Patrol teams of a border guard service need to watch ground that they can't reach quickly by road, by day and by night. They need a small electric fixed-wing reconnaissance aircraft that carries a day camera and a thermal camera, flies a stored route and comes back for the next flight. Two people carry it in an estate car and rig it in a field with no special tools. There is no airstrip: it leaves on the team's own elastic line and returns to clearings among trees. If the autopilot or the main supply fails, it must still come down gently. People work close to the nose, so the motor must be kept dead by a switch on the outside. Grass is wet, and water that gets in must run out.

The maker is a small drone workshop. It can't lay up fibre laminates, and its machines take no shell piece longer than 700 mm. This is a mid-priced product: a lost aircraft should hurt, but not end the patrols.

| Target | Value |
|---|---|
| Yearly volume | 60 |
| Payload, counting the cameras and all that carries them | 1.5 kg |
| Room for other payload | 60 x 75 x 80 mm |
| Endurance, cameras only / full payload | 2 h / 1.25 h |
| Take-off mass | 8 kg at most |
| Span / length | 3.4 m / 1.5 m at most |
| Longest piece in the car | 1.7 m |
| Camera view | all round, horizon to straight down |
| Flight load | 2.5 g, safety factor 1.5 |
| Launch line | ring 16 mm inside, of 2.5 mm wire; pulls 5 times the weight, 26° below the body's axis |
| Landing | clearing 50 m across; 6 m/s at most; cameras untouched |
| Temperature | -10 to +40 °C |
| Rigging | 15 minutes, two people |

**Design reasoning**

## What a flight costs in watts and newtons

I size everything for 7 kg, or 69 N, with the full payload. A long, narrow wing saves power: 3.02 m of span and about 0.55 m² of area. If lift is 12 times drag, drag is 69 / 12 = 5.8 N. At 16 m/s that is 92 W, or 131 W through a motor and propeller of 70% efficiency. Electronics add about 20 W, so cruise takes roughly 150 W.

Two hours then need 300 Wh. Three loads govern the structure: the wing at 2.5 g, the hook at 5 x 69 = 345 N, and the landing.

## Getting down among trees

A belly landing is the light answer, but at 12 to 1 the aircraft needs 120 m to glide in over 10 m trees. A 1.6 m annular parachute brings it down steeply, though in a 5 m/s wind it drifts as far as it falls. At 5 m/s it needs a drag coefficient of 69 / (15.3 Pa x 2.0 m²) = 2.25, which a drop test must confirm.

The touchdown energy is ½ x 7 x 5² = 88 J. Two skids of expanded polypropylene, crushing at about 0.4 MPa, absorb it: a keel behind the camera and a smaller skid under the chin. I estimate 37 and 29 mm of crush. Ribs across the body's floor carry the force into both walls.

The pack sits behind the wing's spar. Two springs of 0.27 N/mm, compressed by 75 mm, push it with 40 N. A servo latch holds its lid. The release has its own cells and fires when the autopilot's pulses stop, so a dead main battery doesn't matter.

## A propeller and a camera that the ground must not reach

The motor is in the nose, away from the parachute's lines. The propeller's radius is 178 mm, but its axis lies only 96 mm above the keel's sole, so fixed blades would strike. Two folding blades lie back along the nose instead.

A fixed camera ball low enough to see would also strike: its underside would hang 11 mm above the uncrushed sole, while the keel crushes by 37. A deeper keel would hide more of the view. So a crank of 21.5 mm throw lowers the ball by 43 mm in flight and draws it in for launch and landing.

Drawn in, the crank rests 6° past dead centre against the end of its slot. Landing loads then go through its own shaft and bushes, not the servo. Lifting 0.7 kg at 2.5 g takes 17 N x 21.5 mm = 0.37 N m, and the servo is rated at 0.41.

## A wing without laminates

The shells are sintered PA12, 1.5 mm thick in the body, 1 mm in the fin and 0.8 mm in the rest of wing and tail. The process needs no moulds at 60 aircraft a year and makes ribs, hinge lugs and bays in one piece with the skin. At 1.5 mm the wing's skins would weigh about 0.8 kg more. Each wing is split into three panels and the body into two halves to suit the machine.

Nylon can't carry the bending. The wing root sees 86 N x 1.5 x 0.6 m = 77 N m. In the skin that would be some 26 MPa, which stretches nylon by about 1.5%, and the tips would rise by hundreds of millimetres. Telescoped carbon tubes, from 20 x 16 at the root to 12 x 10 at the tip, carry it instead, at 77,000 / 464 mm³ = 166 MPa in the root tube. A landing may put 160 N m there, by estimate, so a 16 mm rod fills the tube's first 130 mm: 160,000 / 785 = 204 MPa. The tube beyond the rod sees at most 345 MPa; lengthwise carbon bears some 600.

Nylon grows by about 4 mm along the wing in 30 K. The shells are therefore bonded to the spar at the root alone and slide on the rest.

One straight tube through the body would give no dihedral, and a bent carbon joiner would have to be laid up. A milled 7075-T6 box takes the two spars at 3.7° each. A pin in a slot sets each wing's incidence, and a thumb screw, reached through the hatch, draws the wing home.

## Launch hook

The hook is bent from 6.35 mm stainless rod, threaded M6. The pull bends it by about 2.0 N m where it leaves its nut. Over a thread root of 10.7 mm³ that is 190 MPa, and the downward part of the pull adds 8. Annealed 304 yields at about 205, so the rod must be ordered cold-drawn, which the model doesn't say yet. Preload, notch and fatigue are still to be worked out. A thick floor and an aluminium plate spread the pull into the body.

## Drive and controls

The motor gives 0.7 N m at 8,000 rpm, or 586 W. Climbing at 2 m/s takes 92 + 138 = 230 W of thrust power, about 330 W from the battery, so direct drive is enough.

The rudder has the highest hinge moment: about 0.25 N m at 30 m/s and full deflection. Its servo gives 0.41 x 16 / 13 = 0.5 N m at the hinge. Ailerons and elevator use the same servo family. The tail's servos sit in the tail on 50 mm links, so the boom's growth with heat leaves the trim alone.

Pan and tilt are bought gimbal motors of 0.1 and 0.05 N m. The ball is to be balanced, so they only steady it. Stop screws limit pan to ±174° and keep the leads in the hollow shaft from winding up.

## Battery or payload

A 216 Wh battery alone supplies the 40 A peak. Behind it is a bay of 66 x 84 x 90 mm. For long flights it holds a 108 Wh range battery and a foam spacer; for the full payload, 0.8 kg of equipment takes their place. The camera unit with its lift is the other 0.7 kg.

## Leads

Power and signal leads follow the body's walls, clear of the camera. Each wing has one six-pin plug, which engages as the wing slides home. The compass is in the right wing, away from motor currents. An outside switch opens the motor's cut-off.

## Building it and getting back in

Tray, power board, wing frame and spar box are joined on the bench and slid into the front body from behind. The rear body is completed with tail, parachute and camera lift, then bonded on. The camera unit goes up through the belly, and the skids follow.

For service, the main hatch uncovers motor leads, battery and radios. Once the camera unit and its bracket are off, four screws free the camera lift, which comes out the same way. The latch's servo has its own cover, and hinge wires twist free by their bent tails.

## Check against the brief

**Met:** payload, 1.5 kg. Payload room, 66 x 84 x 90 mm. Mass, 7 kg. Span, 3.02 m; length, 1.33 m. Longest piece in the car, a wing of about 1.51 m. Longest shell, about 600 mm. Flight load, 166 of some 600 MPa in the root tube with the factor included. Drainage of the front body: the rim of the camera opening would hold back some 3 mm of water, so the floor has a drain hole at its lowest point ahead of the rim, 10 mm wide so that water doesn't hang in it.

**Missed in part:** camera view. The belly shades the first 10° below the horizon, the keel hides a sector astern down to about 40°, and the pan stops 6° short of dead astern on either side. Ahead, the turning propeller crosses the view down to 16°. The operator has to turn the aircraft to look there. Can the patrols work that way? We need the answer before release: if not, the lift must lower the camera below the keel, which takes a taller body, a longer rail and a stronger servo, and the pan must turn past dead astern, though the propeller would still cross the view ahead. Endurance in the cold: at -10 °C the cells give about 80% of their energy, enough for 1.7 and 1.15 h, so the packs must be kept warm or enlarged. Drainage of the boom: its hole, 4 mm wide, can hold back some 7 mm of water and must be widened. The model has none of these changes.

**To be tested:** endurance, calculated as 324 / 150 = 2.2 h and 216 / 150 = 1.4 h; the first leaves little reserve. Descent at 5 m/s, and drift within the clearing, once a wind limit and an opening height are agreed. The cameras' clearance on landing, estimated at 14 mm. The sliding shells over the temperature range. Rigging time; the thumb screws and rubber bands need no tools. Launch load: the hook's thread and the nylon floor round it have yet to prove themselves, first by full sums.

**Not costed:** the price, which is needed before release; the volume of 60 needs only small moulds, for the foam skids.

Weak spots I accept: full payload costs the range battery. The balance point moves from about 33 to 30% of the mean chord between the two loads, so it is checked before flight. Pinned hinges leave 0.7° of play. The controls have no seals; the body drains instead. Two more stay open. If the camera lift jams while lowered, the ball takes the landing: the patrols must say whether a jam may cost the cameras, or the keel must grow. At full crush the tow hook presses about 3 mm into the ground; hard ground would strike it, so it must be raised or the chin skid widened.

design.py (build123d, millimetres) builds the pieces and their assembly, and ends with product, the parts list, where each made piece names the folder of its shop programs. Its other words: bodies: what moves as one, the first standing still; joins: how the copies of a body hold; joints: a tree, each at 0 in the pose drawn; after: joints that move first; holds_by: the pair that keeps a setting, or hand, or load; stops: copies that meet at the end of a range; loops: pins that close a linkage; springs: their two ends; cables: drawn only; order: each copy with the way it comes from, and how far; show: about six seconds of the product at work; along: threaded on before the wire is fixed; yearly: how many are made in a year; spec: the ratings, loads, sizes and flows of such a product; drives: what moves each axis; tools: tool points with their payload; balances: it walks, flies, swims or balances. Part 1 of 5:

FILE: design.py
"""Electric observation aeroplane, 3 m span. x runs to the right wing, y forward from the spinner's tip, z up from the keel's sole."""
import functools
import math

from build123d import *


# ---- Materials in stock sizes
SKIN, WALL, RIB = 0.8, 1.5, 1.2
PLY, ALLOY, BASE_THICK, PLATE = 3, 2.28, 3.42, 4.76  # plywood; aluminium sheet, and that of the camera lift's base and bracket
BOND = 0.15  # glue line round frames and spigots
PUSH, RUN = 0.2, 0.3  # sintered holes are this much wider than a bonded pin, and than one that turns
LEAD_IN = 0.5  # chamfer at the mouth of a bore
PILOT = 1.7  # for 2.2 mm tapping screws

# ---- Body. Rows: y, half width below and above, belly or chine, deck, shoulder radius, then bilge radius, or half width and height of the keel
NOSE_Y, SEAM, TAIL_Y, AXIS_Z = -45.5, -590, -1176, 96  # the seam behind the wing's spar
NOSE = [(NOSE_Y, 23.5, 23.5, 72.5, 119.5, 23, 23), (-80, 30, 29.5, 69, 131, 25, 25), (-130, 37, 35.5, 68, 146, 25, 23),
        (-200, 45, 42, 68, 165, 23, 19), (-280, 52, 46, 67, 180, 21, 15), (-350, 56, 49, 63, 188, 18, 12),
        (-430, 57, 50, 56, 192, 15, 10), (SEAM, 57, 50, 56, 192, 15, 10)]
BOOM = [(SEAM + 20, 57, 50, 56, 192, 15, 13, 8), (SEAM, 57, 50, 56, 192, 15, 13, 8), (-660, 56, 48, 68, 189, 15, 12, 19),
        (-760, 51, 44, 85, 183, 14, 11, 32), (-860, 44, 38, 99, 174, 13, 10, 44), (-980, 33, 29, 106, 159, 11, 9, 60),
        (-1080, 25, 23, 105, 145, 10, 9, 76), (-1130, 22, 21.5, 104, 136, 10, 10, 86), (TAIL_Y, 21, 21, 108, 125, 9, 12, 101)]
KEEL_R, SPIGOT, COLLAR, COLLAR_Y, BELLY_Z = 8, 12, 3.1, -621, NOSE[-1][3]
FLOOR_Z = BELLY_Z + COLLAR  # the rear body's floor, over the keel
RING_RIBS, RING_DEPTH = (-850, -930, -1005), 6
# Beams across that floor, under the parachute, take the keel's crushing load into both walls
FLOOR_RIBS, FLOOR_WEB, FLOOR_CAP = (-633, -649, -681, -697, -713, -745, -765.5), 3.5, (9, 4)
LIMBER_X, LIMBER = -16, (10, 5)  # the tail's leads and any water pass through them
HATCH_FRONT, HATCH_HALF, HATCH_R, HATCH_GAP, LEDGE, LEDGE_DEPTH = -118, 42, 14, 0.3, 3.5, 3.3
HATCH_EDGE = [(27, HATCH_FRONT), (38, -178), (HATCH_HALF, -270), (HATCH_HALF, SEAM - 40)]  # it uncovers the motor's leads, the controller and the whole battery
HATCH_LEDGE, LID_LEDGE = [(-108, 126), (-178, 138), (-230, 151), (-310, 172), (-350, 177), (-600, 178)], [(-620, 182), (-775, 168)]  # their feet: y, z
GRIP_Y, GRIP = -577, (28, 2.4, 9)  # finger tab on the hatch
SERVICE_REAR, SERVICE_MOUTH = -623.5, (59, 28, -607)  # a screwed cover behind the hatch, over the latch's servo: wide, long, y
SERVICE_SCREWS, SERVICE_SEAT, SERVICE_BOSS = [(x, y) for x in (35, -35) for y in (-597, -615)], 189.8, 7.4  # their heads lie flush, under the bridle
INLET, INLET_TURN = ((5, -62), (12, -106)), 45  # two flush inlets, which widen aft and lay the motor's bell in the airstream; they drain the nose
GUIDE_Y, PHASE_Z = -100, 127  # an open hook keeps the motor's leads off its bell
BANDS, BAND_WIDE, BAND_THICK, BAND_LEG, STUD_D = ((-468, 10), (-560, 22)), 10, 1.5, 22, 4  # y and droop of each band
SWITCH_AT, SWITCH_PANEL = (45.5, -777, 162), 3
HOOK_Y, HOOK_D, HOOK_M, HOOK_R, HOOK_LEG, HOOK_TOP, HOOK_SHANK, HOOK_THREAD = -335, 6.35, 6, 9.5, 18, 77.5, 21.5, 21
LINE_SLOPE, LINE_LONG, RING = 26, 400, (16, 2.5)  # the launch line's leader and its ring
LINE_KNOTS = ((235, 290), (320, 375))  # along the line
HOOK_PAD, HOOK_PLATE, HOOK_WASHER = (62.5, 67), (30, 36), 1.6  # under and over the belly
BUMPER, BUMPER_THICK = (-1020, -1105, 52), 10  # front, rear, sole
KEEL_PLAN, KEEL_DRAFT = ((18, -561), (60, -592), (60, -860)), 12  # all of the keel below the belly is the rear skid
KEEL_SOLE = ((16, -588, 0), (26, -705, 30))  # the runner under it, at its sole and inside the keel: wide, heel, z
CHIN = ((60, 100, -240, 65.5), (26, 60, -238, 22))  # top and sole of the front skid: wide, long, y, z
CHIN_R, LINE_GROOVE = 9, (7, 44)  # the launch line has a groove in it: wide, z
# Ribs across the floor, between the slings, carry the battery tray and take the chin's crushing load into the battery and both walls
TRAY_RIBS, TRAY_RIB, TRAY_LIMBER = (-194, -210, -240, -254, -268, -281, -311, -366), 6, (6, 72)  # y; thick; the drain through them: wide, z
DRAIN_Y, DRAIN_D = -430, 10  # where the floor is lowest, ahead of the camera opening's rim; too wide for water to hang in it

# ---- Frames and trays
NOSE_FRAME_Y, WING_FRAME_Y, LIFT_FRAME_Y, SERVO_FRAME_Y, CHUTE_FRAME_Y = -173, -456.5, -581, -615, -764  # front faces
NOSE_SILL, NOSE_FRAME_TOP, CHUTE_FRAME_TOP = 92, 122, 160
TRAY_Z, CHUTE_FLOOR_Z, TONGUE_Y, TONGUE_HALF, TONGUE_SLOT = 75, 72, -116, 20, 23
TAB, TAB_X = 16, 28
WALL_PAD = (49.5, -408, 94, 143)  # x, front, foot and top of the pads that stop the wing frame and carry the radios
# Behind the battery lies the payload bay, 66 x 84 x 90, under two straps. With no payload in it, it holds a range battery and a spacer
BATTERY, RANGE_LONG, SPACER_LONG, PACK_R = (66, 91, 76), 45, 39, 6
STRAPS, STRAP_WIDE, STRAP_THICK, BUCKLE_Z = (-225, -295, -351), 16, 1.2, 60
BATTERY_STOP, STOP_X, FRONT_STOP_Z, LOOP = (22, 10, 8), (29, 22), 107, (36, 12)  # rubber blocks ahead and behind; the pack's lifting loop
ESC, ESC_Y, ESC_STRAP_Y = (2 * TONGUE_HALF, 52, 12), -144, -139
FUSE, FUSE_AT, CLIP, CLIPS = (14, 46, 15), (-43.5, -338), (10, 12, 6.4), ((-41, -275), (41, -275), (41, -335))
CUT_OFF, CUT_OFF_AT = (20, 36, 10), (-389, 106)  # on the left wall: y, z
RELEASE, RELEASE_AT, RELEASE_PAD = (26, 56, 12), (-380, 152), 48.5  # above it, just under the main hatch
BOARD, BOARD_Y, BOARD_HOLES, BOARD_THICK, POST, TALL_POST = (72, 80), -410, (64, 72), 1.6, 8, 35
MAIN_PLUGS, RAIL_PITCH, RAIL_PLUGS, CHARGE_PLUG = (17, 25), 22, (3.3, -28), (31, -16)  # on the board: minus pins of the XT60s, converters, plus pins of their plugs

# ---- Parachute
CHUTE, CHUTE_R, CHUTE_Y, PILOT_CHUTE = (75, 128, 89.5), 10, -697, (64, 92, 8)  # packed by hand, at 0.3 g/cm3
WELL_WALL, WELL_HIGH, WELL_PLAY, EARS, EAR = 1, 92, 0.4, (-35, 35), (12, 14)
EJECTOR_RIB, EJECTOR_STROKE, CUP_BORE, CUP_WALL, CUP_FLANGE = 4, 73, 19.4, 1.2, 28
# Two springs of 0.27 N/mm press with 40 N and throw the pack out at 3 m/s
EJECTOR_SPRINGS, EJECTOR_WIRE, EJECTOR_OUTER, EJECTOR_COILS, EJECTOR_FREE = (-32, 32), 1.1, 18.6, 9, 95
CORD, BRIDLE_AT, BRIDLE_NOTCH = 2, ((58, 19), (58, -146)), (22, 5.6)  # four legs, knotted under the solid wing roots

# ---- Wing, along its spar. Rows: x, chord, incidence
SPAR_Y, SPAR_Z, DIHEDRAL, LEAD = -472, 168, 3.7, 54
ROOT, BREAK, TIP_SEAM, TIP = 68, 620, 1205, 1467  # the seam at the tip panel
PLAN = [(0, 241, 1.5), (BREAK, 202, 1.5), (TIP, 120, 0)]
THICKNESS, CAMBER = 0.12, 0.03  # section
CANT, BEND_R, BLADE = 72, 18, 110  # winglet
# Telescoped tubes: outside, bore, from, to. The shells are bonded to them at the root alone and slide on the rest, as nylon grows 4 mm in 30 K
SPARS = [(20, 16, 4, BREAK - 4), (16, 14, BREAK - 100, 1004), (14, 12, 930, 1252), (12, 10, 1190, 1425)]
ROOT_PLUG, ROOT_BOND = 130, 25  # a rod fills the root spar where the box grips it: 160 N m in a landing shear it by 25 MPa
INNER_RIBS, OUTER_RIBS, TIP_RIBS = (160, 252, 344, 436, 528), (730, 845, 940, 995, 1100), (1240, 1325, 1412)
WEB_AT, WEB_HOLE = 0.7, 6  # rear web of the inner panel, with ways out for the powder
ROOT_PIN, PIN_D, DOWELS, DOWEL_D = -133, 5, ((BREAK, -100), (TIP_SEAM, 36)), 3
PLUG_Y, PLUG = -52, (18, 8)  # six-pin wing plug
SENSOR_AT = (298, -68)  # a bay under each inner panel: compass and satellite receiver on the right, airspeed sensor on the left
BOX_HALF, BOX_WIDE, BOX_TOP, BOX_FOOT, FLANGE, FLANGE_THICK = 46, 25, 15.5, -14, 10, 6  # spar box
BOX_BOLTS, SPAR_ROOM, PIN_ROOM = (-38, -14, 14, 38), 2, 2  # the box alone locates a spar; the pin, in a slot, sets the incidence
WING_SCREW_AT, WING_SCREW_HOLE, INSERT = (46.5, 30), 5.4, (5, 8)  # a thumb screw draws each wing against its root from inside
PITOT_AT, PITOT_DROP, PITOT_LONG = (688, -32), 44, 120
AILERON_SPAN, HINGE_AT, AILERON_LUGS, AILERON_HORN, TIP_BLOCK = (850, 1400), 0.76, (25, 185, 330, 525), 62, 25

# ---- Tail. Fin rows: number, leading edge y and z, trailing edge y and z, thickness, arch of the section over the deck
FIN = [(0, -790, 171, -1174, 114, 35, 0), (1, -808, 178, -1174, 125, 29, 5), (2, -830, 183, -1175, 132, 23, 5),
       (3, -866, 197, -1180, 150, 20, 3), (4, -928, 221, -1198, 193, 19, 0), (5, -1010, 260, -1240, 251, 17.5, 0),
       (6, -1095, 316, -1285, 313, 13.8, 0), (7, -1183, 382, -1330, 376, 10, 0)]
FIN_LEAD_Y = -965  # the rudder servo's lead comes down through the deck here
FIN_FOOT, FIN_SKIN = (-845, 166, -1175, 112, 19), 1.0  # where the room in the fin opens to the deck
RUDDER_FOOT, RUDDER_SWEEP, RUDDER_SILL, RUDDER_LUGS, RUDDER_HORN = (-1065, 183), 45, 178, (45, 150, 255), 20
RUDDER_ROWS = [(0, 8, 108), (340, 3.8, 48)]  # along the hinge: nose radius, chord
POST_AHEAD, POST_D, POST_SPAN = 12.5, 6, (-74, 215)  # fin post
HINGE_Y, TAIL_Z, STUB, TAIL_TIP, ELEVATOR_ROOT, ELEVATOR_CHORD = -1127, 113, 34, 372, 31.3, 45
TAIL_LEAD, TAIL_BLEND, ELEVATOR_DOWN, TAIL_LUGS, TAIL_RIBS = (119, 47), 8, 20, (64, 210, 355), (72, 150, 225, 295)
TAIL_SPAR, TAIL_ROD = (25, 8, 298), (82, 6, 78)  # ahead of the hinge, across, half length
TAIL_SLEEVE = (TAIL_SPAR[0], 10, 155)  # bonded over the spar's middle, where a landing bends it most
TAIL_SCREW_X, TAIL_SEAT, TAIL_SPOT_FACE = 72, 5.8, 10  # each half is screwed to the end of the front rod, which leaves the spar undrilled
ELEVATOR_HORN, HORN_HUB, ELEVATOR_LINK_X = 17, (9, 8), 27  # the horn stands between the body and the right elevator
HEX, HEX_HALF, CLAMP_AT, CLAMP_SEAT, SLIT = 4, 51, (42, -6.5), 2.6, 0.8  # torque shaft, on which each elevator is clamped

# ---- Hinges and linkages
WIRE, LUG_WIDE, LUG_R, COVE = 1.5, 3, 2.4, 0.6
KNUCKLE, FUNNEL = 7, (6.4, 7)  # half a knuckle's length; mouth and length of the funnel that leads the wire into it
WIRE_POINT, WIRE_BEND, WIRE_TAIL = 0.5, 2, 6  # a wire is pointed, and has a tail outside by which it is twisted free and drawn
WIRES = {"aileron": (AILERON_LUGS[0] - 10, 635, 90), "elevator": (TAIL_LUGS[0] - 9, TAIL_TIP + 0.3, 90),
         "rudder": (RUDDER_LUGS[0] - 9, 279, RUDDER_SWEEP)}  # along each hinge: point, bend, and the tail's turn aft
BUSH, EYE = (2.5, 1.6), 1.55  # brass bushes in the lugs, drilled eyes in the horns: a surface has 0.2 of play in all, 0.7 deg
SERVO_CASE, SERVO_LUGS, SERVO_LUG_X, LUG_THICK = (3.5, 31, -22, 8, 5), (-25, 11), 14, 1.6  # 30 x 10 x 27.5 wing servo
UPRIGHT_SEAT = 8  # from the arm to the underside of the lugs, on a servo that stands in its hole
ARM, LONG_ARM, HORN, HORN_THICK, HORN_TAB = 13, (21.5, 7, 3), 16, 1.5, (-15, -4)  # the long arm: reach, wide, thick
LINK, STUD, CLEVIS, CLEVIS_HALF = 50, 28, 19, 2.2  # between the pins, threaded rod, from a pin to the lock nut
COVER, COVER_SEAT, COVER_THICK, COVER_SCREWS = (-7, 36, -31, 17), 5.5, 1, ((29, -26.5), (-2, 12.5))
WING_SERVO, FIN_SERVO = (5, 6.6), (1.4, -1)  # height over the hinge and tilt, to lie flush with the skin
ELEVATOR_SERVO_Z, LATCH_Z = 98, 176

# ---- Parachute lid
LID_DOUBLER = (24, 4)  # long, thick
LID_FRONT, LID_HINGE_Y, LID_RISE, LID_OPEN, KNUCKLE_R, LID_KNUCKLES, LID_PIN = -628, -770, 1.2, 164.9, 2.8, (12, 20, 28), 2
SPRING_WIRE, SPRING_R, SPRING_COILS, SPRING_PITCH, SPRING_LEG = 0.7, 2.75, 12, 0.9, 18

# ---- Propeller drive
MOTOR_Y, MOTOR_D, MOTOR_LONG, MOTOR_CIRCLE, SHAFT = -55, 42, 52, 25, 6  # four M3 on a 25 mm circle
MOUNT_D, MOUNT_LIP, MOUNT_RECESS, MOUNT_WEB, MOUNT_SCREW_Y, MOUNT_SEAT, VENT_D, VENT_R = 43.8, 1.5, 36, 3.5, -49.5, 23.6, 7, 13.5
MOUNT_BORE, SPINNER_PILOT, SPINNER_HOLE = 12, 6, (3.4, 9)
YOKE_Y, YOKE, PIVOT, FORK, FORK_FLOOR, FORK_R = -30, (70, 14.2, 10), 30, 8.2, 5.5, 1.7  # 8 mm blade roots on 3 mm pivots
YOKE_TURN, FOLDS = 50, (75.7, 86.5)  # each blade folds until it lies on the nose
SPINNER_R, SPINNER_LONG, SPINNER_LAND, SPINNER_NOSE, SPINNER_SEAT = 22.5, 43, 8, 5.5, 16
BLADE_ROWS = [(9, 11, 0.42), (22, 18, 0.22), (45, 26, 0.13), (75, 28, 0.1), (102, 24, 0.09), (130, 16, 0.09), (148, 7, 0.12)]  # from the pivot: chord, thickness
PITCH = 203

# ---- Camera turret, about the middle of the ball
BALL_Y, BALL_Z, BALL_R, BALL_HALF, BALL_WALL, BALL_FACE, BALL_BACK, LOOK_DOWN = -512, 98, 44, 29, 1.5, 36, -20, 45
FORK_INSIDE, FORK_WIDE, FORK_TOP, FORK_BEND, TURRET_TOP, TURRET_SCREWS = 36, 28, 48, 2.5, 53, (24, 36)
PAN_D, PAN_HIGH, PAN_CIRCLE, TILT_D, TILT_FACE, TILT_CIRCLE, ROTOR_CIRCLE = 42, 18, 22, 32, 22, 19, 12
CABLE_WAY, PIVOT_BORE = 9, 6  # cable holes on the two axes
PIVOT_SEAT, PIVOT_SHOULDER, BEARING_SEAT = 9.97, 12.4, 19.04  # the bearing 6800 is bonded on its pivot and in the ball
STOP_R, PIVOT_FLANGE, BEARING, TURRET_BOSS = 17, (25, 4), (10, 19, 5), 3.6
BEARING_FACE, LEAD_NOTCH, CAMERA_SOCKET = 31, 3, (8, 5)  # the bearing stands out of the ball, so that the cameras' lead passes between it and the day camera
DAMPERS, DAMPER_HIGH, GIMBAL_PLATE, BALL_SCREW_Z, GYRO = (54, 34), 10, (68, 48), 27, (14, 12, 3)
PAN_STOP_R, PAN_STOP_NOTCH, PAN_TURN = 24, 6.6, 174  # a screw on the fork meets one on the gimbal plate, so the leads in the shaft can't wind up
DAY, THERMAL = (-13, 19, 16), (7.5, 21, 17)  # x, body, window
DECK_Z = BALL_Z + FORK_TOP + 2 * ALLOY + PAN_HIGH + DAMPER_HIGH  # underside of the lift bracket

# ---- Camera lift: half a turn of a crank lowers the turret 43 mm. Drawn in, the crank rests past its dead centre against the end of its slot.
# A landing, 84 g and 1.4 times that with the dampers' springing, goes through the crank's own bearings into the base; the servo only turns it
CRANK_AT, THROW, PAST_CENTRE, CRANK_PIN, CRANK_SLOT = (4, 112), 21.5, 6, (6, 12), 6.2
CRANK_THICK, CRANK_HUB, CRANK_EYE, PIN_SEAT = 6.35, 17, 13, 5.98
AXLE_D, AXLE_FIT, AXLE_FLAT, AXLE_HEAD, END_FLOAT = 8, 7.97, 3.3, (15, 5), 0.15
DRIVE_ARM, DRIVE_SLOT = (14, 5, 3), (5.1, 2.8)  # the servo's arm floats in a slot across the shaft's head
CRANK_BUSH, HOUSING_WIDE, HOUSING_SPAN, HOUSING_THICK = (10, 6, 14, 1), 17, (-29, 19), 10  # a bush: outside, long, its flange
HOUSING_PILOT, HOUSING_SCREWS = (15, 5), (-15, 15)
RAIL_X, RAIL, RAIL_SPAN, RAIL_SCREWS = -17, (9, 6.5), (63, 178), (80.5, 120.5, 160.5)  # size 9 miniature rail
BLOCK, BLOCK_HOLES, BLOCK_WASHER = (20, 10), 15, 0.5
BLOCKS = ((156, 40, 16), (120.5, 29, 10))  # a long block and a short one share the landing's 25 N m: z, long, between the holes
# Four screws from the front free the base with rail, crank and servo. With camera and bracket off, it comes forward and out through the main hatch
BASE_SCREWS, BASE_BAR, BASE_STEM = [(x, z) for x in (31, -31) for z in (169, 71)], (74, 13), (-24, 17)
BLIND_NUT = (5.4, 15, 1)  # barrel, flange
BRACKET_FRONT, BRACKET_BEND, BRACKET_FOOT, BRACKET_STEP, BRACKET_WINDOW = -490, 6, 110, (-4, 125), (36, 32)


# ---------------------------------------------------------------- Outlines

def steps(a, b, count):
    return [a + (b - a) * k / count for k in range(count + 1)]


def at(rows, s):
    """The row at station s, on curves that pass through the given rows and never overshoot them."""
    rates = [[(v - u) / (b[0] - a[0]) for u, v in zip(a, b)] for a, b in zip(rows, rows[1:])]
    slopes = [rates[0], *([2 * p * q / (p + q) if p * q > 0 else 0 for p, q in zip(a, b)] for a, b in zip(rates, rates[1:])), rates[-1]]
    k = sum((s - r[0]) * (rows[1][0] - rows[0][0]) > 0 for r in rows[1:-1])
    h = rows[k + 1][0] - rows[k][0]
    t = (s - rows[k][0]) / h
    return [(1 + 2 * t) * (1 - t) ** 2 * a + t * (1 - t) ** 2 * h * p + t * t * (3 - 2 * t) * b + t * t * (t - 1) * h * q
            for a, b, p, q in zip(rows[k], rows[k + 1], slopes[k], slopes[k + 1])]


def block(x0, x1, y0, y1, z0, z1):
    return Solid.make_box(abs(x1 - x0), abs(y1 - y0), abs(z1 - z0), Plane((min(x0, x1), min(y0, y1), min(z0, z1))))


def barrel(start, end, d):
    run = Vector(end) - Vector(start)
    return Solid.make_cylinder(d / 2, run.length, Plane(start, z_dir=run))


def lead_in(mouth, inward, d, size=LEAD_IN):
    """The chamfer at the mouth of a bore."""
    return Solid.make_cone(d / 2 + size + 0.2, d / 2 - 0.2, size + 0.4, Plane(Vector(mouth) - Vector(inward).normalized() * 0.2, z_dir=inward))


def frame(origin, x, z):
    return Location(Plane(origin, x_dir=x, z_dir=z))


def facing(origin, z):
    return Location(Plane(origin, z_dir=z))


def spot(place, x=0.0, y=0.0, z=0.0):
    return (place * Pos(x, y, z)).position


def way(place, x=0.0, y=0.0, z=0.0):
    return spot(place, x, y, z) - place.position


def twin(place, flip="X"):
    """The same place on the left side, for a piece that is symmetric along its own axis flip."""
    origin, x, z = (Vector(-v.X, v.Y, v.Z) for v in (place.position, way(place, x=1), way(place, z=1)))
    return frame(origin, -x if flip == "X" else x, -z if flip == "Z" else z)


def both(place, flip="X"):
    return [place, twin(place, flip)]


def circle_of(d, start=45):
    return [(d / 2 * math.cos(math.radians(a)), d / 2 * math.sin(math.radians(a))) for a in range(start, start + 360, 90)]


def corners_of(wide, long):
    return [(u * wide / 2, v * long / 2) for u in (1, -1) for v in (1, -1)]


def section(rows, y, inset=0.0):
    """The body's outline at y, as lines and arcs in x and z, drawn inset inside the skin."""
    if rows is NOSE:
        _, low, high, belly, deck, shoulder, bilge = at(rows, y)
        side = [(low, belly, bilge), (high, deck, shoulder)]
    else:
        _, low, high, chine, deck, shoulder, flat, keel = at(rows, y)
        side = [(flat, keel, KEEL_R), (low, chine, KEEL_R), (high, deck, shoulder)]
    corners = side + [(-u, v, r) for u, v, r in reversed(side)]
    points = [Vector(u, v) for u, v, _ in corners]
    normals = [(b - a).normalized().cross(Vector(0, 0, 1)) for a, b in zip(points, points[1:] + points[:1])]
    arcs = [[p - (m + n) * (r / (1 + m.dot(n))) + out * (r - inset) for out in (m, (m + n).normalized(), n)]
            for p, (_, _, r), m, n in zip(points, corners, normals[-1:] + normals, normals)]
    return Wire([e for a, b in zip(arcs, arcs[1:] + arcs[:1]) for e in (Edge.make_three_point_arc(*a), Edge.make_line(a[2], b[0]))])


def station(y):
    return Plane.XZ.offset(-y)


def hull(rows, y0, y1, inset=0.0):
    return Solid.make_loft([station(y) * section(rows, y, inset) for y in steps(y0, y1, math.ceil(abs(y1 - y0) / 30))])


def room_at(rows, y, z, inset=WALL + BOND):
    """Half the width inside the body, for a tray whose underside lies at z."""
    return min((Face(section(rows, y, inset)) & Edge.make_line((0, h), (100, h))).edges()[0].length for h in (z, z + PLY))


def deck_at(rows, y):
    return at(rows, y)[4]


def aerofoil(place, lead, chord, incidence=0.0, ratio=THICKNESS, arch=CAMBER):
    """A NACA four-digit section with a 1 mm trailing edge: gives the point at a share of the chord, on the upper (1) or lower (-1) side."""
    camber = lambda f: arch * chord * (1 - ((f - 0.4) / (0.4 if f < 0.4 else 0.6)) ** 2)
    return lambda f, side: spot(place, *Vector(0, lead - f * chord, camber(f) - camber(0.3) + side * half_thickness(f, ratio * chord)).rotate(Axis.X, incidence))


def half_thickness(f, thick, edge=0.5):
    return 5 * thick * (0.2969 * math.sqrt(f) - 0.126 * f - 0.3516 * f ** 2 + 0.2843 * f ** 3 - 0.1036 * f ** 4) + edge * f


def inside(surface, f, side, inset):
    point, along = surface(f, side), (surface(f + 0.0001, side) - surface(f - 0.0001, side)).normalized()
    inward = (surface(f, -side) - point).normalized()
    return point + inward * (inset / inward.cross(along).length)


def foil(surface):
    """The outline of an aerofoil."""
    points = [surface(u * u, 1 if u < 0 else -1) for u in steps(-1, 1, 24)]
    return Wire([Edge.make_spline(points, parameters=list(range(25))), Edge.make_line(points[-1], points[0])])


def cell(surface, front, rear, inset=SKIN):
    """The outline of the room inside an aerofoil, between two shares of its chord."""
    upper, lower = ([inside(surface, u * u, side, inset) for u in steps(math.sqrt(front), math.sqrt(rear), 10)] for side in (1, -1))
    return Wire([Edge.make_spline(upper[::-1], parameters=list(range(11))), Edge.make_line(upper[0], lower[0]),
                 Edge.make_spline(lower, parameters=list(range(11))), Edge.make_line(lower[-1], upper[-1])])


def window(surface, front, rear, before, after, rim=3.0):
    """A lightening hole through a rib."""
    shares = steps(front, rear, 2)
    points = [inside(surface, f, 1, rim) for f in shares] + [inside(surface, f, -1, rim) for f in reversed(shares)]
    return Solid.extrude(Face(Wire.make_polygon([p - Vector(before, 0, 0) for p in points])), Vector(before + after, 0, 0))


def ruled(*outlines):
    return Solid.make_loft(list(outlines), ruled=True)


def plan(x):
    a, b = PLAN[:2] if x <= BREAK else PLAN[1:]
    return [u + (v - u) * (x - a[0]) / (b[0] - a[0]) for u, v in zip(a[1:], b[1:])]


def wing_at(x):
    return aerofoil(Pos(x, 0, 0), LEAD, *plan(x))


def share(x, y):
    return (LEAD - y) / plan(x)[0]


def middle(x, y):
    """The point half way between the wing's skins."""
    point = (wing_at(x)(share(x, y), 1) + wing_at(x)(share(x, y), -1)) / 2
    return Vector(x, y, point.Z)


def winglet_at(turn, run=0.0):
    bent, risen = turn / CANT, run / BLADE
    tip = PLAN[-1][1]
    chord = tip - 20 * bent ** 2 - 46 * risen
    place = Pos(TIP, 0, BEND_R) * Rot(0, -turn, 0) * Pos(run, 0, -BEND_R)
    return aerofoil(place, LEAD - tip + chord + 2 * bent + 4 * risen, chord, 0, THICKNESS - 0.02 * bent, CAMBER - 0.02 * bent)


def tail_at(x):
    lead = TAIL_LEAD[0] + (TAIL_LEAD[1] - TAIL_LEAD[0]) * x / TAIL_TIP
    return aerofoil(Pos(x, 0, 0), lead, lead + ELEVATOR_CHORD, 0, 0.1, 0)


def fin_section(y0, z0, y1, z1, thick, arch=0.0):
    return lambda f, side: Vector(side * half_thickness(f, thick), y0 + (y1 - y0) * f, z0 + (z1 - z0) * f + 4 * arch * f * (1 - f))


def fin_at(row):
    return fin_section(*at(FIN, row)[1:])


def flap_row(rows, x):
    return [u + (v - u) * (x - rows[0][0]) / (rows[1][0] - rows[0][0]) for u, v in zip(rows[0][1:], rows[1][1:])]


def flap(rows, x0, x1, inset=0.0):
    """A control surface behind its hinge, the X axis: a round nose and straight flanks. With inset, the room inside it."""
    def outline(x):
        r, chord = flap_row(rows, x)
        back = chord * (1 - inset / (r - 0.5))
        a, b, c, d = (x, 0, r - inset), (x, 0, inset - r), (x, -back, -0.5), (x, -back, 0.5)
        return Wire([Edge.make_three_point_arc(a, (x, r - inset, 0), b), Edge.make_line(b, c), Edge.make_line(c, d), Edge.make_line(d, a)])
    return ruled(outline(x0), outline(x1))


def cove(rows, x0, x1):
    """What a control surface takes out of the fixed surface ahead of it."""
    def outline(x):
        r = flap_row(rows, x)[0] + COVE
        lip, high = r * math.cos(math.radians(50)), r * math.sin(math.radians(50))
        points = [(x, lip, -high), (x, lip, -15), (x, -150, -15), (x, -150, 15), (x, lip, 15), (x, lip, high)]
        return Wire([Edge.make_three_point_arc(points[-1], (x, r, 0), points[0]), *(Edge.make_line(a, b) for a, b in zip(points, points[1:]))])
    return ruled(outline(x0), outline(x1))


def rear_web(rows, x0, x1):
    """All that lies behind the web which closes a cove."""
    outline = lambda x, y: Wire.make_polygon([(x, y, -20), (x, -160, -20), (x, -160, 20), (x, y, 20)])
    return ruled(*(outline(x, flap_row(rows, x)[0] + COVE + SKIN) for x in (x0, x1)))


def hinge_lug(rows, x):
    with BuildPart() as lug:
        with BuildSketch(Plane.YZ.offset(x)):
            reach = flap_row(rows, x)[0] + COVE + SKIN / 2
            Circle(LUG_R)
            Rectangle(reach, 2 * LUG_R, align=(Align.MIN, Align.CENTER))
        extrude(amount=LUG_WIDE / 2, both=True)
    return lug.part


def knuckles(lugs):
    return [block(x - KNUCKLE, x + KNUCKLE + FUNNEL[1], -LUG_R - 2, 10, -10, 10) for x in lugs]


def funnel(x, mouth=FUNNEL[0]):
    """Its throat lies at x on the hinge, and it opens toward the tip, where the wire comes from."""
    return Solid.make_cone(WIRE / 2, mouth / 2, FUNNEL[1] + 0.1, Plane.YZ.offset(x))


def wire_way(start, end, lugs):
    return barrel((start, 0, 0), (end, 0, 0), WIRE + PUSH).fuse(*(funnel(x + KNUCKLE) for x in lugs))


def lug_slots(lugs):
    """The first lug locates the surface along its hinge; the others have room."""
    return [block(x - LUG_WIDE / 2 - play, x + LUG_WIDE / 2 + play, -LUG_R - 0.7, 10, -10, 10) for x in lugs for play in [RUN if x == lugs[0] else 3 * RUN]]


def bush_seats(lugs):
    return [barrel((x - LUG_WIDE, 0, 0), (x + LUG_WIDE, 0, 0), BUSH[0] + 0.1) for x in lugs]


def horn_seat():
    return block(-3, 3, HORN_TAB[0] - 2, HORN_TAB[1] + 2, -10, 10)


def horn_slot():
    return block(-HORN_THICK / 2 - 0.1, HORN_THICK / 2 + 0.1, HORN_TAB[0] - 0.1, HORN_TAB[1] + 0.1, -0.1, 10)


def cover_outline(grow=0.0):
    x0, x1, y0, y1 = COVER
    with BuildSketch() as outline:
        with Locations(((x0 + x1) / 2, (y0 + y1) / 2)):
            RectangleRounded(x1 - x0 + 2 * grow, y1 - y0 + 2 * grow, 4 + grow)
    return outline.sketch.face()


def cover_bay():
    """Under a cover, z outward: what stays solid in the shell, and what is then cut from it."""
    bosses = [barrel((x, y, -20), (x, y, COVER_SEAT + 5), 5.5) for x, y in COVER_SCREWS]
    rim = Solid.extrude(Pos(0, 0, COVER_SEAT - 1.5) * cover_outline(1.5), (0, 0, 10))
    mouth = Solid.extrude(Pos(0, 0, 2) * cover_outline(-2.2), (0, 0, 10)).cut(*bosses)
    recess = Solid.extrude(Pos(0, 0, COVER_SEAT) * cover_outline(0.25), (0, 0, 10))
    return [rim.fuse(*bosses)], [mouth.fuse(recess), *(barrel((x, y, -1), (x, y, 8), PILOT) for x, y in COVER_SCREWS)]


def servo_bay():
    """The same about a servo's axis, with posts for its lugs."""
    keep, cut = cover_bay()
    return (keep + [barrel((SERVO_LUG_X, y, -20), (SERVO_LUG_X, y, -LUG_THICK / 2), 5.4) for y in SERVO_LUGS],
            cut + [barrel((SERVO_LUG_X, y, -6.4), (SERVO_LUG_X, y, 0), PILOT) for y in SERVO_LUGS])


def under(line):
    """All of the body's width below a line of y and z."""
    with BuildPart() as prism:
        with BuildSketch(Plane.YZ):
            Polygon(*line, (line[-1][0], 0), (line[0][0], 0), align=None)
        extrude(amount=60, both=True)
    return prism.part


def hatch_plan(grow=0.0):
    """The main hatch's outline seen from above, as a prism through the deck."""
    with BuildPart() as prism:
        with BuildSketch(Plane.XY.offset(NOSE_FRAME_TOP)) as outline:
            Polygon(*reversed(HATCH_EDGE), *((-x, y) for x, y in HATCH_EDGE), align=None)
            fillet(outline.vertices(), HATCH_R)
            if grow:
                offset(amount=grow)
        extrude(amount=90)
    return prism.part


def lid_plan(grow=0.0, long=None):
    """The same for the parachute lid, or for so much of its front."""
    long = long or LID_FRONT - LID_REAR
    with BuildPart() as prism:
        with BuildSketch(Plane.XY.offset(CHUTE_FRAME_TOP + 1)):
            with Locations((0, LID_FRONT - long / 2)):
                RectangleRounded(2 * (HATCH_HALF + grow), long + 2 * grow, 8 + grow)
        extrude(amount=50)
    return prism.part


def service_plan(grow=0.0):
    """The same for the service cover, whose sides run on from the hatch's."""
    with BuildPart() as prism:
        with BuildSketch(Plane.XY.offset(SERVICE_SEAT - 10)) as outline:
            with Locations((0, SERVICE_REAR - grow)):
                Rectangle(2 * (HATCH_HALF + grow), SEAM - SERVICE_REAR + grow, align=(Align.CENTER, Align.MIN))
            fillet(outline.vertices().group_by(Axis.Y)[0], 8 + grow)
        extrude(amount=20)
    return prism.part


# ---------------------------------------------------------------- Places

def aileron_line():
    """The aileron's hinge in the wing, and its rows."""
    (a, b), tails = ([(wing_at(x)(f, 1) + wing_at(x)(f, -1)) / 2 for x in AILERON_SPAN] for f in (HINGE_AT, 1))
    along = (b - a).normalized()
    place = frame(a, along, along.cross(a + b - tails[0] - tails[1]).normalized())
    radii = [(wing_at(x)(HINGE_AT, 1) - wing_at(x)(HINGE_AT, -1)).length / 2 for x in AILERON_SPAN]
    return place, [((p - a).length, r, (t - p).cross(along).length) for p, r, t in zip((a, b), radii, tails)]


def servo_place(height, tilt):
    """A servo ahead of a horn, with its arm one link away."""
    lean, rise = ARM * math.sin(math.radians(tilt)), ARM * math.cos(math.radians(tilt))
    return Pos(0, math.sqrt(LINK ** 2 - (height + rise - HORN) ** 2) + lean, height) * Rot(tilt, 0, 0)


def elevator_servo():
    """The elevator's servo stands in the side of the tail, its arm straight down at neutral."""
    y = HINGE_Y + math.sqrt(LINK ** 2 - (TAIL_Z - ELEVATOR_HORN - ELEVATOR_SERVO_Z + ARM) ** 2)
    servo = frame((ELEVATOR_LINK_X, y, ELEVATOR_SERVO_Z), (-1, 0, 0), (0, 0, 1))
    eye = spot(servo.inverse() * ELEVATOR, ELEVATOR_LINK_X, 0, -ELEVATOR_HORN)
    spread = math.acos((ARM ** 2 + eye.length ** 2 - LINK ** 2) / (2 * ARM * eye.length))
    return servo, servo * Rot(math.degrees(math.atan2(eye.Z, eye.Y) - spread) - 90, 0, 0)


def sensor_bay():
    """Flush with the inner panel's lower skin. Gives the middle of its cover's seat."""
    x, y = SENSOR_AT
    skin = lambda u, v: wing_at(x + u)(share(x + u, y + v), -1)
    outward, ahead = (skin(20, 0) - skin(-20, 0)).normalized(), (skin(0, 20) - skin(0, -20)).normalized()
    return frame(skin(0, 0), outward, ahead.cross(outward).normalized()) * Pos(0, 0, -COVER_THICK)


def linkage(horn, servo, arm=None, reach=HORN):
    """The places of a servo's parts and of the rod between its arm and a horn."""
    arm = arm or servo
    a, b, across = spot(arm, z=ARM), spot(horn, z=reach), way(servo, x=1)
    run = (b - a).normalized()
    ends = [frame(p, across, across.cross(v)) for p, v in ((a, run), (b, -run))]
    return dict(horn=[horn], case=[servo], arm=[arm], clevis=ends, pin=ends,
                stud=[e * Pos(0, (LINK - STUD) / 2, 0) * Rot(90, 0, 0) for e in ends],
                nut=[e * Pos(0, CLEVIS, 0) * Rot(-90, 0, 0) for e in ends],
                cover=[servo * Pos(0, 0, COVER_SEAT + COVER_THICK / 2)],
                cover_screw=[servo * Pos(x, y, COVER_SEAT + COVER_THICK) for x, y in COVER_SCREWS],
                servo_screw=[servo * Pos(SERVO_LUG_X, y, LUG_THICK / 2) for y in SERVO_LUGS])


WING = Pos(0, SPAR_Y, SPAR_Z) * Rot(0, -DIHEDRAL, 0)
AILERON, AILERON_ROWS = aileron_line()
AILERON_LONG = AILERON_ROWS[1][0]
AILERON_LINK = Pos(AILERON_HORN, 0, 0) * Rot(0, 180, 0)
WING_BAY = AILERON * AILERON_LINK * servo_place(*WING_SERVO)
SENSOR_SEAT = sensor_bay()
SENSOR_BAY = SENSOR_SEAT * Pos(-sum(COVER[:2]) / 2, -sum(COVER[2:]) / 2, -COVER_SEAT)
RUDDER = Pos(0, *RUDDER_FOOT) * Rot(RUDDER_SWEEP, 0, 0) * Rot(0, -90, 0)
RUDDER_LINK = Pos(RUDDER_HORN, 0, 0)
FIN_BAY = RUDDER * RUDDER_LINK * servo_place(*FIN_SERVO)
TAIL = Pos(0, HINGE_Y, TAIL_Z)
ELEVATOR = TAIL * Rot(ELEVATOR_DOWN, 0, 0)
ELEVATOR_ROWS = [(ELEVATOR_ROOT, 4.7, ELEVATOR_CHORD), (TAIL_TIP, 4.2, ELEVATOR_CHORD)]
SERVO_AXIS_Y = SERVO_FRAME_Y + LUG_THICK / 2
ELEVATOR_SERVO, ELEVATOR_ARM = elevator_servo()
HOUSING = frame((CRANK_AT[0], LIFT_FRAME_Y, CRANK_AT[1]), (0, 0, 1), (0, 1, 0))  # on the back of the base: x up, z forward along the crank's shaft
CRANK = HOUSING * Rot(0, 0, -PAST_CENTRE)
CRANK_BACK, AXLE_BACK = HOUSING_PILOT[1] + CRANK_BUSH[3] + END_FLOAT, -HOUSING_THICK - CRANK_BUSH[3] - END_FLOAT
AXLE_LONG, ARM_AT = CRANK_BACK + CRANK_THICK - AXLE_BACK, AXLE_BACK - AXLE_HEAD[1] + 1
HOUSING_BACK = ARM_AT - UPRIGHT_SEAT + LUG_THICK  # its posts meet the servo's lugs
LIFT_SERVO = frame(spot(HOUSING, z=ARM_AT), (0, -1, 0), (-1, 0, 0))
RAIL_Y, PIN_AT = LIFT_FRAME_Y + BASE_THICK, spot(CRANK, THROW)
BRACKET_Y = RAIL_Y + BLOCK[1]
BLOCK_SCREWS = [(RAIL_X + x, level + z) for level, _, pitch in BLOCKS for x, z in corners_of(BLOCK_HOLES, pitch)]
LATCH_SERVO = frame((0, SERVO_AXIS_Y, LATCH_Z), (0, 0, -1), (0, 1, 0))
LID_SLOPE = math.degrees(math.atan((deck_at(BOOM, LID_HINGE_Y + 10) - deck_at(BOOM, LID_HINGE_Y - 10)) / 20))
LID = Pos(0, LID_HINGE_Y, deck_at(BOOM, LID_HINGE_Y)) * Rot(LID_SLOPE, 0, 0) * Pos(0, 0, LID_RISE)
LID_REAR = LID_HINGE_Y + KNUCKLE_R + 1.2
NOSE_AXIS = Pos(0, 0, AXIS_Z) * Rot(-90, 0, 0)  # z forward along the motor's shaft
ROTOR = Pos(0, YOKE_Y, AXIS_Z) * Rot(0, -YOKE_TURN, 0)  # x along the yoke, y forward
BLADES = [ROTOR * Rot(0, turn, 0) * Pos(PIVOT, 0, 0) for turn in (0, 180)]
MOUNT_SCREWS = [Pos(0, MOUNT_SCREW_Y, AXIS_Z) * Rot(0, turn, 0) * Pos(0, 0, MOUNT_SEAT) for turn in range(0, 360, 90)]
GIMBAL = Pos(0, BALL_Y, BALL_Z)
BALL = GIMBAL * Rot(-LOOK_DOWN, 0, 0)
PAN_Z = FORK_TOP + ALLOY
BATTERY_Y, TRAY_TOP = NOSE_FRAME_Y - PLY - BATTERY_STOP[2] - BATTERY[1] / 2, TRAY_Z + PLY
BAY_FRONT = BATTERY_Y - BATTERY[1] / 2
BAY_REAR = BAY_FRONT - RANGE_LONG - SPACER_LONG
RADIO_Z = TRAY_TOP + POST + BOARD_THICK + TALL_POST
EJECTOR_Z = CHUTE_FLOOR_Z + PLY
CHUTE_Z = EJECTOR_Z + EJECTOR_RIB + WALL
PILOT_TOP, EJECTOR_FITTED = CHUTE_Z + CHUTE[2] + PILOT_CHUTE[2], EJECTOR_Z + EJECTOR_RIB - FLOOR_Z
WING_SCREW = Pos(0, WING_SCREW_AT[1], middle(ROOT, WING_SCREW_AT[1]).Z)  # x along the screw
BOLT_Z = BOX_FOOT - FLANGE / 2
PITOT = Pos(PITOT_AT[0], PITOT_AT[1], 0)
SHOULDER = NOSE[-1][5]
DECK_HALF = NOSE[-1][2] - SHOULDER * math.tan(math.pi / 4 - math.atan((NOSE[-1][1] - NOSE[-1][2]) / (NOSE[-1][4] - NOSE[-1][3])) / 2)


def band_end(droop):
    """Where a band's eye lies, from the middle of the deck."""
    return Pos(DECK_HALF, 0, -SHOULDER) * Rot(0, droop, 0) * Pos(BAND_LEG, 0, SHOULDER)


def rudder_side(offset, upper):
    """What lies below the rudder's foot or above its top; offset moves that end up."""
    if upper:
        _, y0, z0, y1, z1, _, _ = FIN[-1]
        return Pos(0, y1, z1 + offset) * Rot(math.degrees(math.atan((z0 - z1) / (y0 - y1))), 0, 0) * block(-40, 40, -100, 300, 0, 100)
    return block(-40, 40, -1400, -900, 0, RUDDER_SILL + offset)


# ---------------------------------------------------------------- Body shells

def wing_stub(front):
    """The right wing's root fairing, the part ahead of the seam or behind it."""
    with BuildPart() as stub:
        add(ruled(foil(wing_at(44)), foil(wing_at(ROOT - 0.1))))
        add(block(0, 80, SEAM - SPAR_Y, -200 if front else 100, -30, 30), mode=Mode.SUBTRACT)
        pockets = ((0.33, 0.38), (0.51, 0.7)) if front else ()
        add([window(wing_at(ROOT), a, b, 14, 1, 2.5) for a, b in pockets], mode=Mode.SUBTRACT)
    return WING * stub.part


def pin_slot():
    with BuildPart() as slot:
        for x, grow in ((-13, 0), (-0.1 - LEAD_IN, 0), (0.1, 2 * LEAD_IN + 0.4)):
            with BuildSketch(Plane.YZ.offset(x)):
                SlotOverall(PIN_D + RUN + PIN_ROOM + grow, PIN_D + RUN + grow)
        loft(ruled=True)
    return slot.part


def root_holes(front):
    bridle = BRIDLE_AT[0 if front else 1]
    holes = [barrel((*bridle, -20), (*bridle, 20), CORD + 0.8)]
    if front:
        socket = [size / 2 + BOND for size in PLUG]
        holes += [barrel((30, 0, 0), (ROOT + 1, 0, 0), SPARS[0][0] + SPAR_ROOM), WING_SCREW * barrel((30, 0, 0), (ROOT + 1, 0, 0), WING_SCREW_HOLE),
                  Pos(middle(ROOT, PLUG_Y)) * block(-30, 1, -socket[0], socket[0], -socket[1], socket[1])]
    else:
        holes.append(Pos(middle(ROOT, ROOT_PIN)) * pin_slot())
    return [WING * hole for hole in holes]


def mirrored(shapes):
    return [*shapes, *(shape.mirror(Plane.YZ) for shape in shapes)]


def band_stud(y, droop):
    with BuildPart() as stud:
        with BuildSketch(Plane.XZ):
            Polygon((0, -5), (4, -5), (4, 0), (STUD_D / 2, 0), (STUD_D / 2, BAND_THICK), (3.2, BAND_THICK), (3.2, BAND_THICK + 1.2), (2.2, BAND_THICK + 2),
                    (0, BAND_THICK + 2), align=None)
        revolve(axis=Axis.Z)
    return Pos(0, y, deck_at(NOSE, y)) * band_end(droop) * stud.part


def chin_outline(wide, long, y, z, grow=0.0):
    with BuildSketch(Plane.XY.offset(z)) as outline:
        with Locations((0, y)):
            RectangleRounded(wide + 2 * grow, long + 2 * grow, CHIN_R + grow)
    return outline.sketch.face()


def tray_ribs():
    wide, roof = TRAY_LIMBER
    with BuildPart() as ribs:
        with BuildSketch(Plane.YZ):
            with Locations([(y, TRAY_Z - BOND) for y in TRAY_RIBS]):
                Rectangle(TRAY_RIB, TRAY_Z - BELLY_Z, align=(Align.CENTER, Align.MAX))
        extrude(amount=60, both=True)
        with BuildSketch(Plane.XZ):
            with Locations((0, roof)):
                RectangleRounded(wide, TRAY_Z - BELLY_Z, 1.5, align=(Align.CENTER, Align.MAX))
        extrude(amount=-SEAM, mode=Mode.SUBTRACT)
    return ribs.part

def make_front_body():
    pad_x, pad_front, pad_foot, pad_top = WALL_PAD
    with BuildPart() as room:
        add(hull(NOSE, MOTOR_Y - 1, SEAM - 1, WALL))
        ledge = hatch_plan(LEDGE).cut(under(HATCH_LEDGE), block(-60, 60, SEAM + SPIGOT + 0.5, -700, 0, 250), hull(NOSE, HATCH_FRONT + 10, SEAM, LEDGE_DEPTH))
        add(ledge, mode=Mode.SUBTRACT)
        add(block(-60, 60, HOOK_Y - HOOK_PLATE[1], HOOK_Y + HOOK_PLATE[1] / 2 + 1, 40, HOOK_PAD[1]),
            mode=Mode.SUBTRACT)  # thick floor takes the launch into both walls
        add(tray_ribs(), mode=Mode.SUBTRACT)
        add(barrel((0, BALL_Y, 40), (0, BALL_Y, BELLY_Z + 5), 2 * BALL_R + 8), mode=Mode.SUBTRACT)  # rim of the camera opening
        add(block(-60, 60, BALL_Y - BALL_R + 4, SEAM + SPIGOT + 0.5, 40, BELLY_Z + 5), mode=Mode.SUBTRACT)  # it runs on over the keel's toe
        add([block(-x, -60, y - long / 2 - 1, y + long / 2 + 1, z - high / 2 - 1, z + high / 2 + 1)
             for x, (y, z), (high, long, _) in ((pad_x, CUT_OFF_AT, CUT_OFF), (RELEASE_PAD, RELEASE_AT, RELEASE))], mode=Mode.SUBTRACT)
        add(mirrored([block(pad_x, 60, pad_front, WING_FRAME_Y, pad_foot, pad_top), WING * WING_SCREW * barrel((WING_SCREW_AT[0], 0, 0), (56, 0, 0), 11)]),
            mode=Mode.SUBTRACT)
        with BuildSketch(station(GUIDE_Y)):
            with Locations((0, PHASE_Z - 4)):
                RectangleRounded(20, 30, 2, align=(Align.CENTER, Align.MIN))
            with Locations((0, PHASE_Z)):
                SlotOverall(13, 4.4, mode=Mode.SUBTRACT)
            with Locations((7, PHASE_Z + 2)):
                Rectangle(10, 3.2, mode=Mode.SUBTRACT)
        extrude(amount=WALL, mode=Mode.SUBTRACT)
    with BuildPart() as body:
        add(hull(NOSE, NOSE_Y, SEAM))
        add(mirrored([wing_stub(True)]))
        add(mirrored([band_stud(*band) for band in BANDS]))
        add(barrel((0, HOOK_Y, HOOK_PAD[0]), (0, HOOK_Y, HOOK_PAD[1]), 15))
        extrude(chin_outline(*CHIN[0], 1), amount=10, dir=(0, 0, 1))  # thick floor over the chin skid
        add(room.part, mode=Mode.SUBTRACT)
        add(hatch_plan(HATCH_GAP).cut(hull(NOSE, HATCH_FRONT + 10, SEAM - 2, WALL + BOND)), mode=Mode.SUBTRACT)
        add(hatch_plan(-LEDGE), mode=Mode.SUBTRACT)
        add(mirrored(root_holes(True)), mode=Mode.SUBTRACT)
        with BuildSketch(station(NOSE_Y)):  # seat of the motor mount
            with Locations((0, AXIS_Z)):
                Circle(MOUNT_D / 2 + 0.1)
        extrude(amount=NOSE_Y - MOTOR_Y + 2, mode=Mode.SUBTRACT)
        add([place * barrel((0, 0, 0), (0, 0, 5), 6.4).fuse(barrel((0, 0, -4), (0, 0, 0), 3.3)) for place in MOUNT_SCREWS], mode=Mode.SUBTRACT)
        for side in (1, -1):
            with BuildSketch(Plane(Pos(0, 0, AXIS_Z) * Rot(0, 180 + side * INLET_TURN, 0) * Pos(0, 0, 15))) as inlet:
                Polygon(*reversed(INLET), *((-x, y) for x, y in INLET), align=None)
                fillet(inlet.vertices(), 3)
            extrude(amount=30, mode=Mode.SUBTRACT)
        with BuildSketch(Plane.XY.offset(BELLY_Z - 5)):
            with Locations((0, BALL_Y)):
                Circle(BALL_R + 2)
            with Locations((0, HOOK_Y)):
                Circle((HOOK_M + RUN) / 2)
            with Locations((0, DRAIN_Y)):
                Circle(DRAIN_D / 2)
        extrude(amount=20, mode=Mode.SUBTRACT)
    return body.part


def make_main_hatch():
    with BuildPart() as hatch:
        add(hull(NOSE, NOSE_Y, SEAM))
        add(hatch_plan().cut(block(-60, 60, SEAM + HATCH_GAP, -700, 0, 250)), mode=Mode.INTERSECT)
        ribs = Compound([block(x - 0.6, x + 0.6, STRAPS[0] - 5, SEAM + SPIGOT + 3, 130, 200) for x in (-31, 31)]).cut(hull(NOSE, HATCH_FRONT, SEAM, 5))
        add(hull(NOSE, MOTOR_Y - 1, SEAM - 1, WALL).cut(ribs), mode=Mode.SUBTRACT)
        with BuildSketch(Plane.YZ):  # tongue under the deck
            sunk = lambda run, depth: (HATCH_FRONT + run, deck_at(NOSE, HATCH_FRONT + run) - depth)
            top, foot = LEDGE_DEPTH + 0.5, LEDGE_DEPTH + 2
            Polygon(sunk(6, top), sunk(-6, top), sunk(-6, 0.6), sunk(-14, 0.6), sunk(-10, foot), sunk(6, foot), align=None)
        extrude(amount=8, both=True)
        with BuildSketch(Plane.YZ):  # a fingertip under the tab's bead lifts the rear end
            wide, thick, high = GRIP
            with Locations((GRIP_Y, deck_at(NOSE, GRIP_Y) + high - thick)):
                Circle(thick)
                Rectangle(thick, high - thick + 0.6, align=(Align.CENTER, Align.MAX))
        extrude(amount=wide / 2, both=True)
    return hatch.part


def tail_blend(f):
    """The fillet between the boom's side and the tailplane's upper skin, at a share of the chord. Its edges lie just under both."""
    skin = tail_at(STUB)(f, 1)
    with BuildSketch(station(skin.Y)) as outline:
        wall = room_at(BOOM, HINGE_Y + skin.Y, TAIL_Z + skin.Z + TAIL_BLEND / 2, 0.2)
        r = min(TAIL_BLEND, STUB - wall - 0.6, 3 * skin.Z)
        with Locations((wall + r, skin.Z + r - 0.2)):
            Rectangle(r + 1, r + 1, align=Align.MAX)
            Circle(r, mode=Mode.SUBTRACT)
    return outline.sketch.face().outer_wire()


def tail_stub():
    with BuildPart() as stub:
        add(ruled(foil(tail_at(15)), foil(tail_at(STUB - 0.1))))
        add(ruled(*(tail_blend(u * u) for u in steps(0.05, 0.86, 8))))
        add(cove(ELEVATOR_ROWS, 10, STUB + 1), mode=Mode.SUBTRACT)
    return TAIL * stub.part


def fin_post_line(start, end, d):
    return RUDDER * barrel((start, POST_AHEAD, 0), (end, POST_AHEAD, 0), d)


def floor_ribs():
    wide, high = LIMBER
    with BuildPart() as ribs:
        with BuildSketch(Plane.YZ):
            with Locations([(y, CHUTE_FLOOR_Z - BOND) for y in FLOOR_RIBS]):
                Rectangle(FLOOR_WEB, CHUTE_FLOOR_Z - BELLY_Z, align=(Align.CENTER, Align.MAX))
                Rectangle(*FLOOR_CAP, align=(Align.CENTER, Align.MAX))
        extrude(amount=60, both=True)
        with BuildSketch(Plane.XZ):
            with Locations((LIMBER_X, FLOOR_Z)):
                RectangleRounded(wide, 2 * high, 2.5)
        extrude(amount=-TAIL_Y, mode=Mode.SUBTRACT)
    return ribs.part


def make_rear_body():
    _, mid, outer = LID_KNUCKLES
    _, _, y0, y1, half = SERVO_CASE
    keel_end = KEEL_PLAN[-1][1]
    servo_seat = ELEVATOR_SERVO * block(UPRIGHT_SEAT, UPRIGHT_SEAT + 6.5, SERVO_LUGS[0] - 5, SERVO_LUGS[1] + 5, -half - 2, half + 2)
    over_floor = block(-60, 60, SEAM + SPIGOT + 2, keel_end - WALL, 0, FLOOR_Z)
    with BuildPart() as room:
        add(hull(BOOM, COLLAR_Y, TAIL_Y - 1, WALL))
        add(lid_plan(LEDGE).fuse(service_plan(LEDGE)).cut(under(LID_LEDGE), hull(BOOM, COLLAR_Y + 5, LID_REAR - 10, LEDGE_DEPTH)), mode=Mode.SUBTRACT)
        add(floor_ribs(), mode=Mode.SUBTRACT)
        add([block(-60, 60, y, y - RIB, 0, 200).cut(Solid.extrude(Face(station(y + 1) * section(BOOM, y, RING_DEPTH)), (0, -4, 0))) for y in RING_RIBS],
            mode=Mode.SUBTRACT)
        add([fin_post_line(POST_SPAN[0] - 2, 0, POST_D + 4), over_floor, ELEVATOR_SERVO * block(-5, UPRIGHT_SEAT + 6, SERVO_LUGS[0] - 5.5, SERVO_LUGS[1] + 5.5, -half - 2.5, half + 2.5)],
            mode=Mode.SUBTRACT)
        add(barrel(Vector(SWITCH_AT) - Vector(SWITCH_PANEL, 0, 0), Vector(SWITCH_AT) + Vector(5, 0, 0), 17), mode=Mode.SUBTRACT)
    with BuildPart() as body:
        add(hull(BOOM, SEAM, TAIL_Y))
        add(block(-60, 60, SEAM + 1, keel_end, 0, BELLY_Z), mode=Mode.SUBTRACT)
        with BuildSketch(station(SEAM)):  # spigot into the front body, relieved at the chines
            add(Face(section(BOOM, SEAM, WALL + BOND)))
            Rectangle(130, 2 * (BELLY_Z + 15), mode=Mode.SUBTRACT)
            with Locations((0, BELLY_Z + WALL + BOND)):
                Rectangle(88, 20, align=(Align.CENTER, Align.MIN))
        extrude(amount=-SPIGOT)
        add([*mirrored([wing_stub(False), tail_stub()]), servo_seat])
        add(barrel(Vector(SWITCH_AT) - Vector(SWITCH_PANEL, 0, 0), SWITCH_AT, 14))
        add(room.part, mode=Mode.SUBTRACT)
        add(hull(BOOM, SEAM + SPIGOT + 1, COLLAR_Y - 0.5, COLLAR).cut(over_floor), mode=Mode.SUBTRACT)
        add(lid_plan(HATCH_GAP).cut(hull(BOOM, COLLAR_Y + 5, LID_REAR - 10, WALL + BOND)), mode=Mode.SUBTRACT)
        add(lid_plan(-LEDGE), mode=Mode.SUBTRACT)
        add([barrel((x, y, SERVICE_SEAT - 8), (x, y, SERVICE_SEAT), SERVICE_BOSS + 3.2) for x, y in SERVICE_SCREWS])
        add(service_plan(HATCH_GAP).cut(hull(BOOM, SEAM + 5, SERVICE_REAR - 5, WALL + BOND)), mode=Mode.SUBTRACT)
        with BuildSketch(Plane.XY.offset(SERVICE_SEAT - 5)):
            with Locations((0, SERVICE_MOUTH[2])):
                RectangleRounded(*SERVICE_MOUTH[:2], 4)
        extrude(amount=10, mode=Mode.SUBTRACT)
        with Locations([(x, y, SERVICE_SEAT + WALL) for x, y in SERVICE_SCREWS]):
            CounterBoreHole(PILOT / 2, SERVICE_BOSS / 2 + 0.5, 2 * WALL, depth=12)
        with Locations([facing((0, CHUTE_Y + y, BELLY_Z), (0, 0, -1)) for y in EJECTOR_SPRINGS]):  # the spring cups go in from below
            CounterBoreHole(CUP_BORE / 2 + CUP_WALL + BOND, CUP_FLANGE / 2 + BOND, WALL + BOND, depth=COLLAR + 1)
        add([LID * barrel((side * (mid + 0.4), 0, 0), (side * outer, 0, 0), 2 * KNUCKLE_R) for side in (1, -1)])  # hinge knuckles
        add(LID * block(-mid - 0.4, mid + 0.4, -KNUCKLE_R - 0.9, 9, -6, 2), mode=Mode.SUBTRACT)
        pocket = [block(-10, UPRIGHT_SEAT, SERVO_LUGS[0] - 3.2, SERVO_LUGS[1] + 3.2, -half - 0.5, half + 0.5),
                  block(0, UPRIGHT_SEAT + 10, y0 - RUN, y1 + RUN, -half - RUN, half + RUN), *(barrel((0, y, 0), (UPRIGHT_SEAT + 8, y, 0), PILOT) for y in SERVO_LUGS)]
        add([ELEVATOR_SERVO * cut for cut in pocket], mode=Mode.SUBTRACT)
        add(TAIL * block(ELEVATOR_LINK_X - HORN_HUB[1] / 2 - RUN, STUB + 1, 0, 9, -10, 0), mode=Mode.SUBTRACT)  # room for the elevator's horn
        holes = [LID * barrel((-30, 0, 0), (30, 0, 0), LID_PIN + PUSH), fin_post_line(POST_SPAN[0], 0, POST_D + 0.1),
                 barrel(Vector(SWITCH_AT) - Vector(6, 0, 0), Vector(SWITCH_AT) + Vector(1, 0, 0), 6.3), barrel((0, FIN_LEAD_Y, 148), (0, FIN_LEAD_Y, 178), 9),
                 *(TAIL * barrel((-40, y, 0), (40, y, 0), d + 0.1) for y, d in (TAIL_SLEEVE[:2], TAIL_ROD[:2], (0, HEX + 2))), *mirrored(root_holes(False)),
                 barrel((0, keel_end - 4, 30), (0, keel_end - 4, BELLY_Z), 4)]  # the last one drains the boom
        add(holes, mode=Mode.SUBTRACT)
    return body.part


def make_service_cover():
    with BuildPart() as cover:
        add(hull(BOOM, SEAM - HATCH_GAP, SERVICE_REAR - 5))
        add(service_plan(), mode=Mode.INTERSECT)
        add(hull(BOOM, SEAM + 5, SERVICE_REAR - 6, WALL), mode=Mode.SUBTRACT)
        add([barrel((x, y, SERVICE_SEAT - WALL), (x, y, SERVICE_SEAT + 1.2), SERVICE_BOSS) for x, y in SERVICE_SCREWS])
        with Locations([(x, y, SERVICE_SEAT + 3) for x, y in SERVICE_SCREWS]):
            CounterBoreHole(1.45, 2.4, 3, depth=6)
    return cover.part
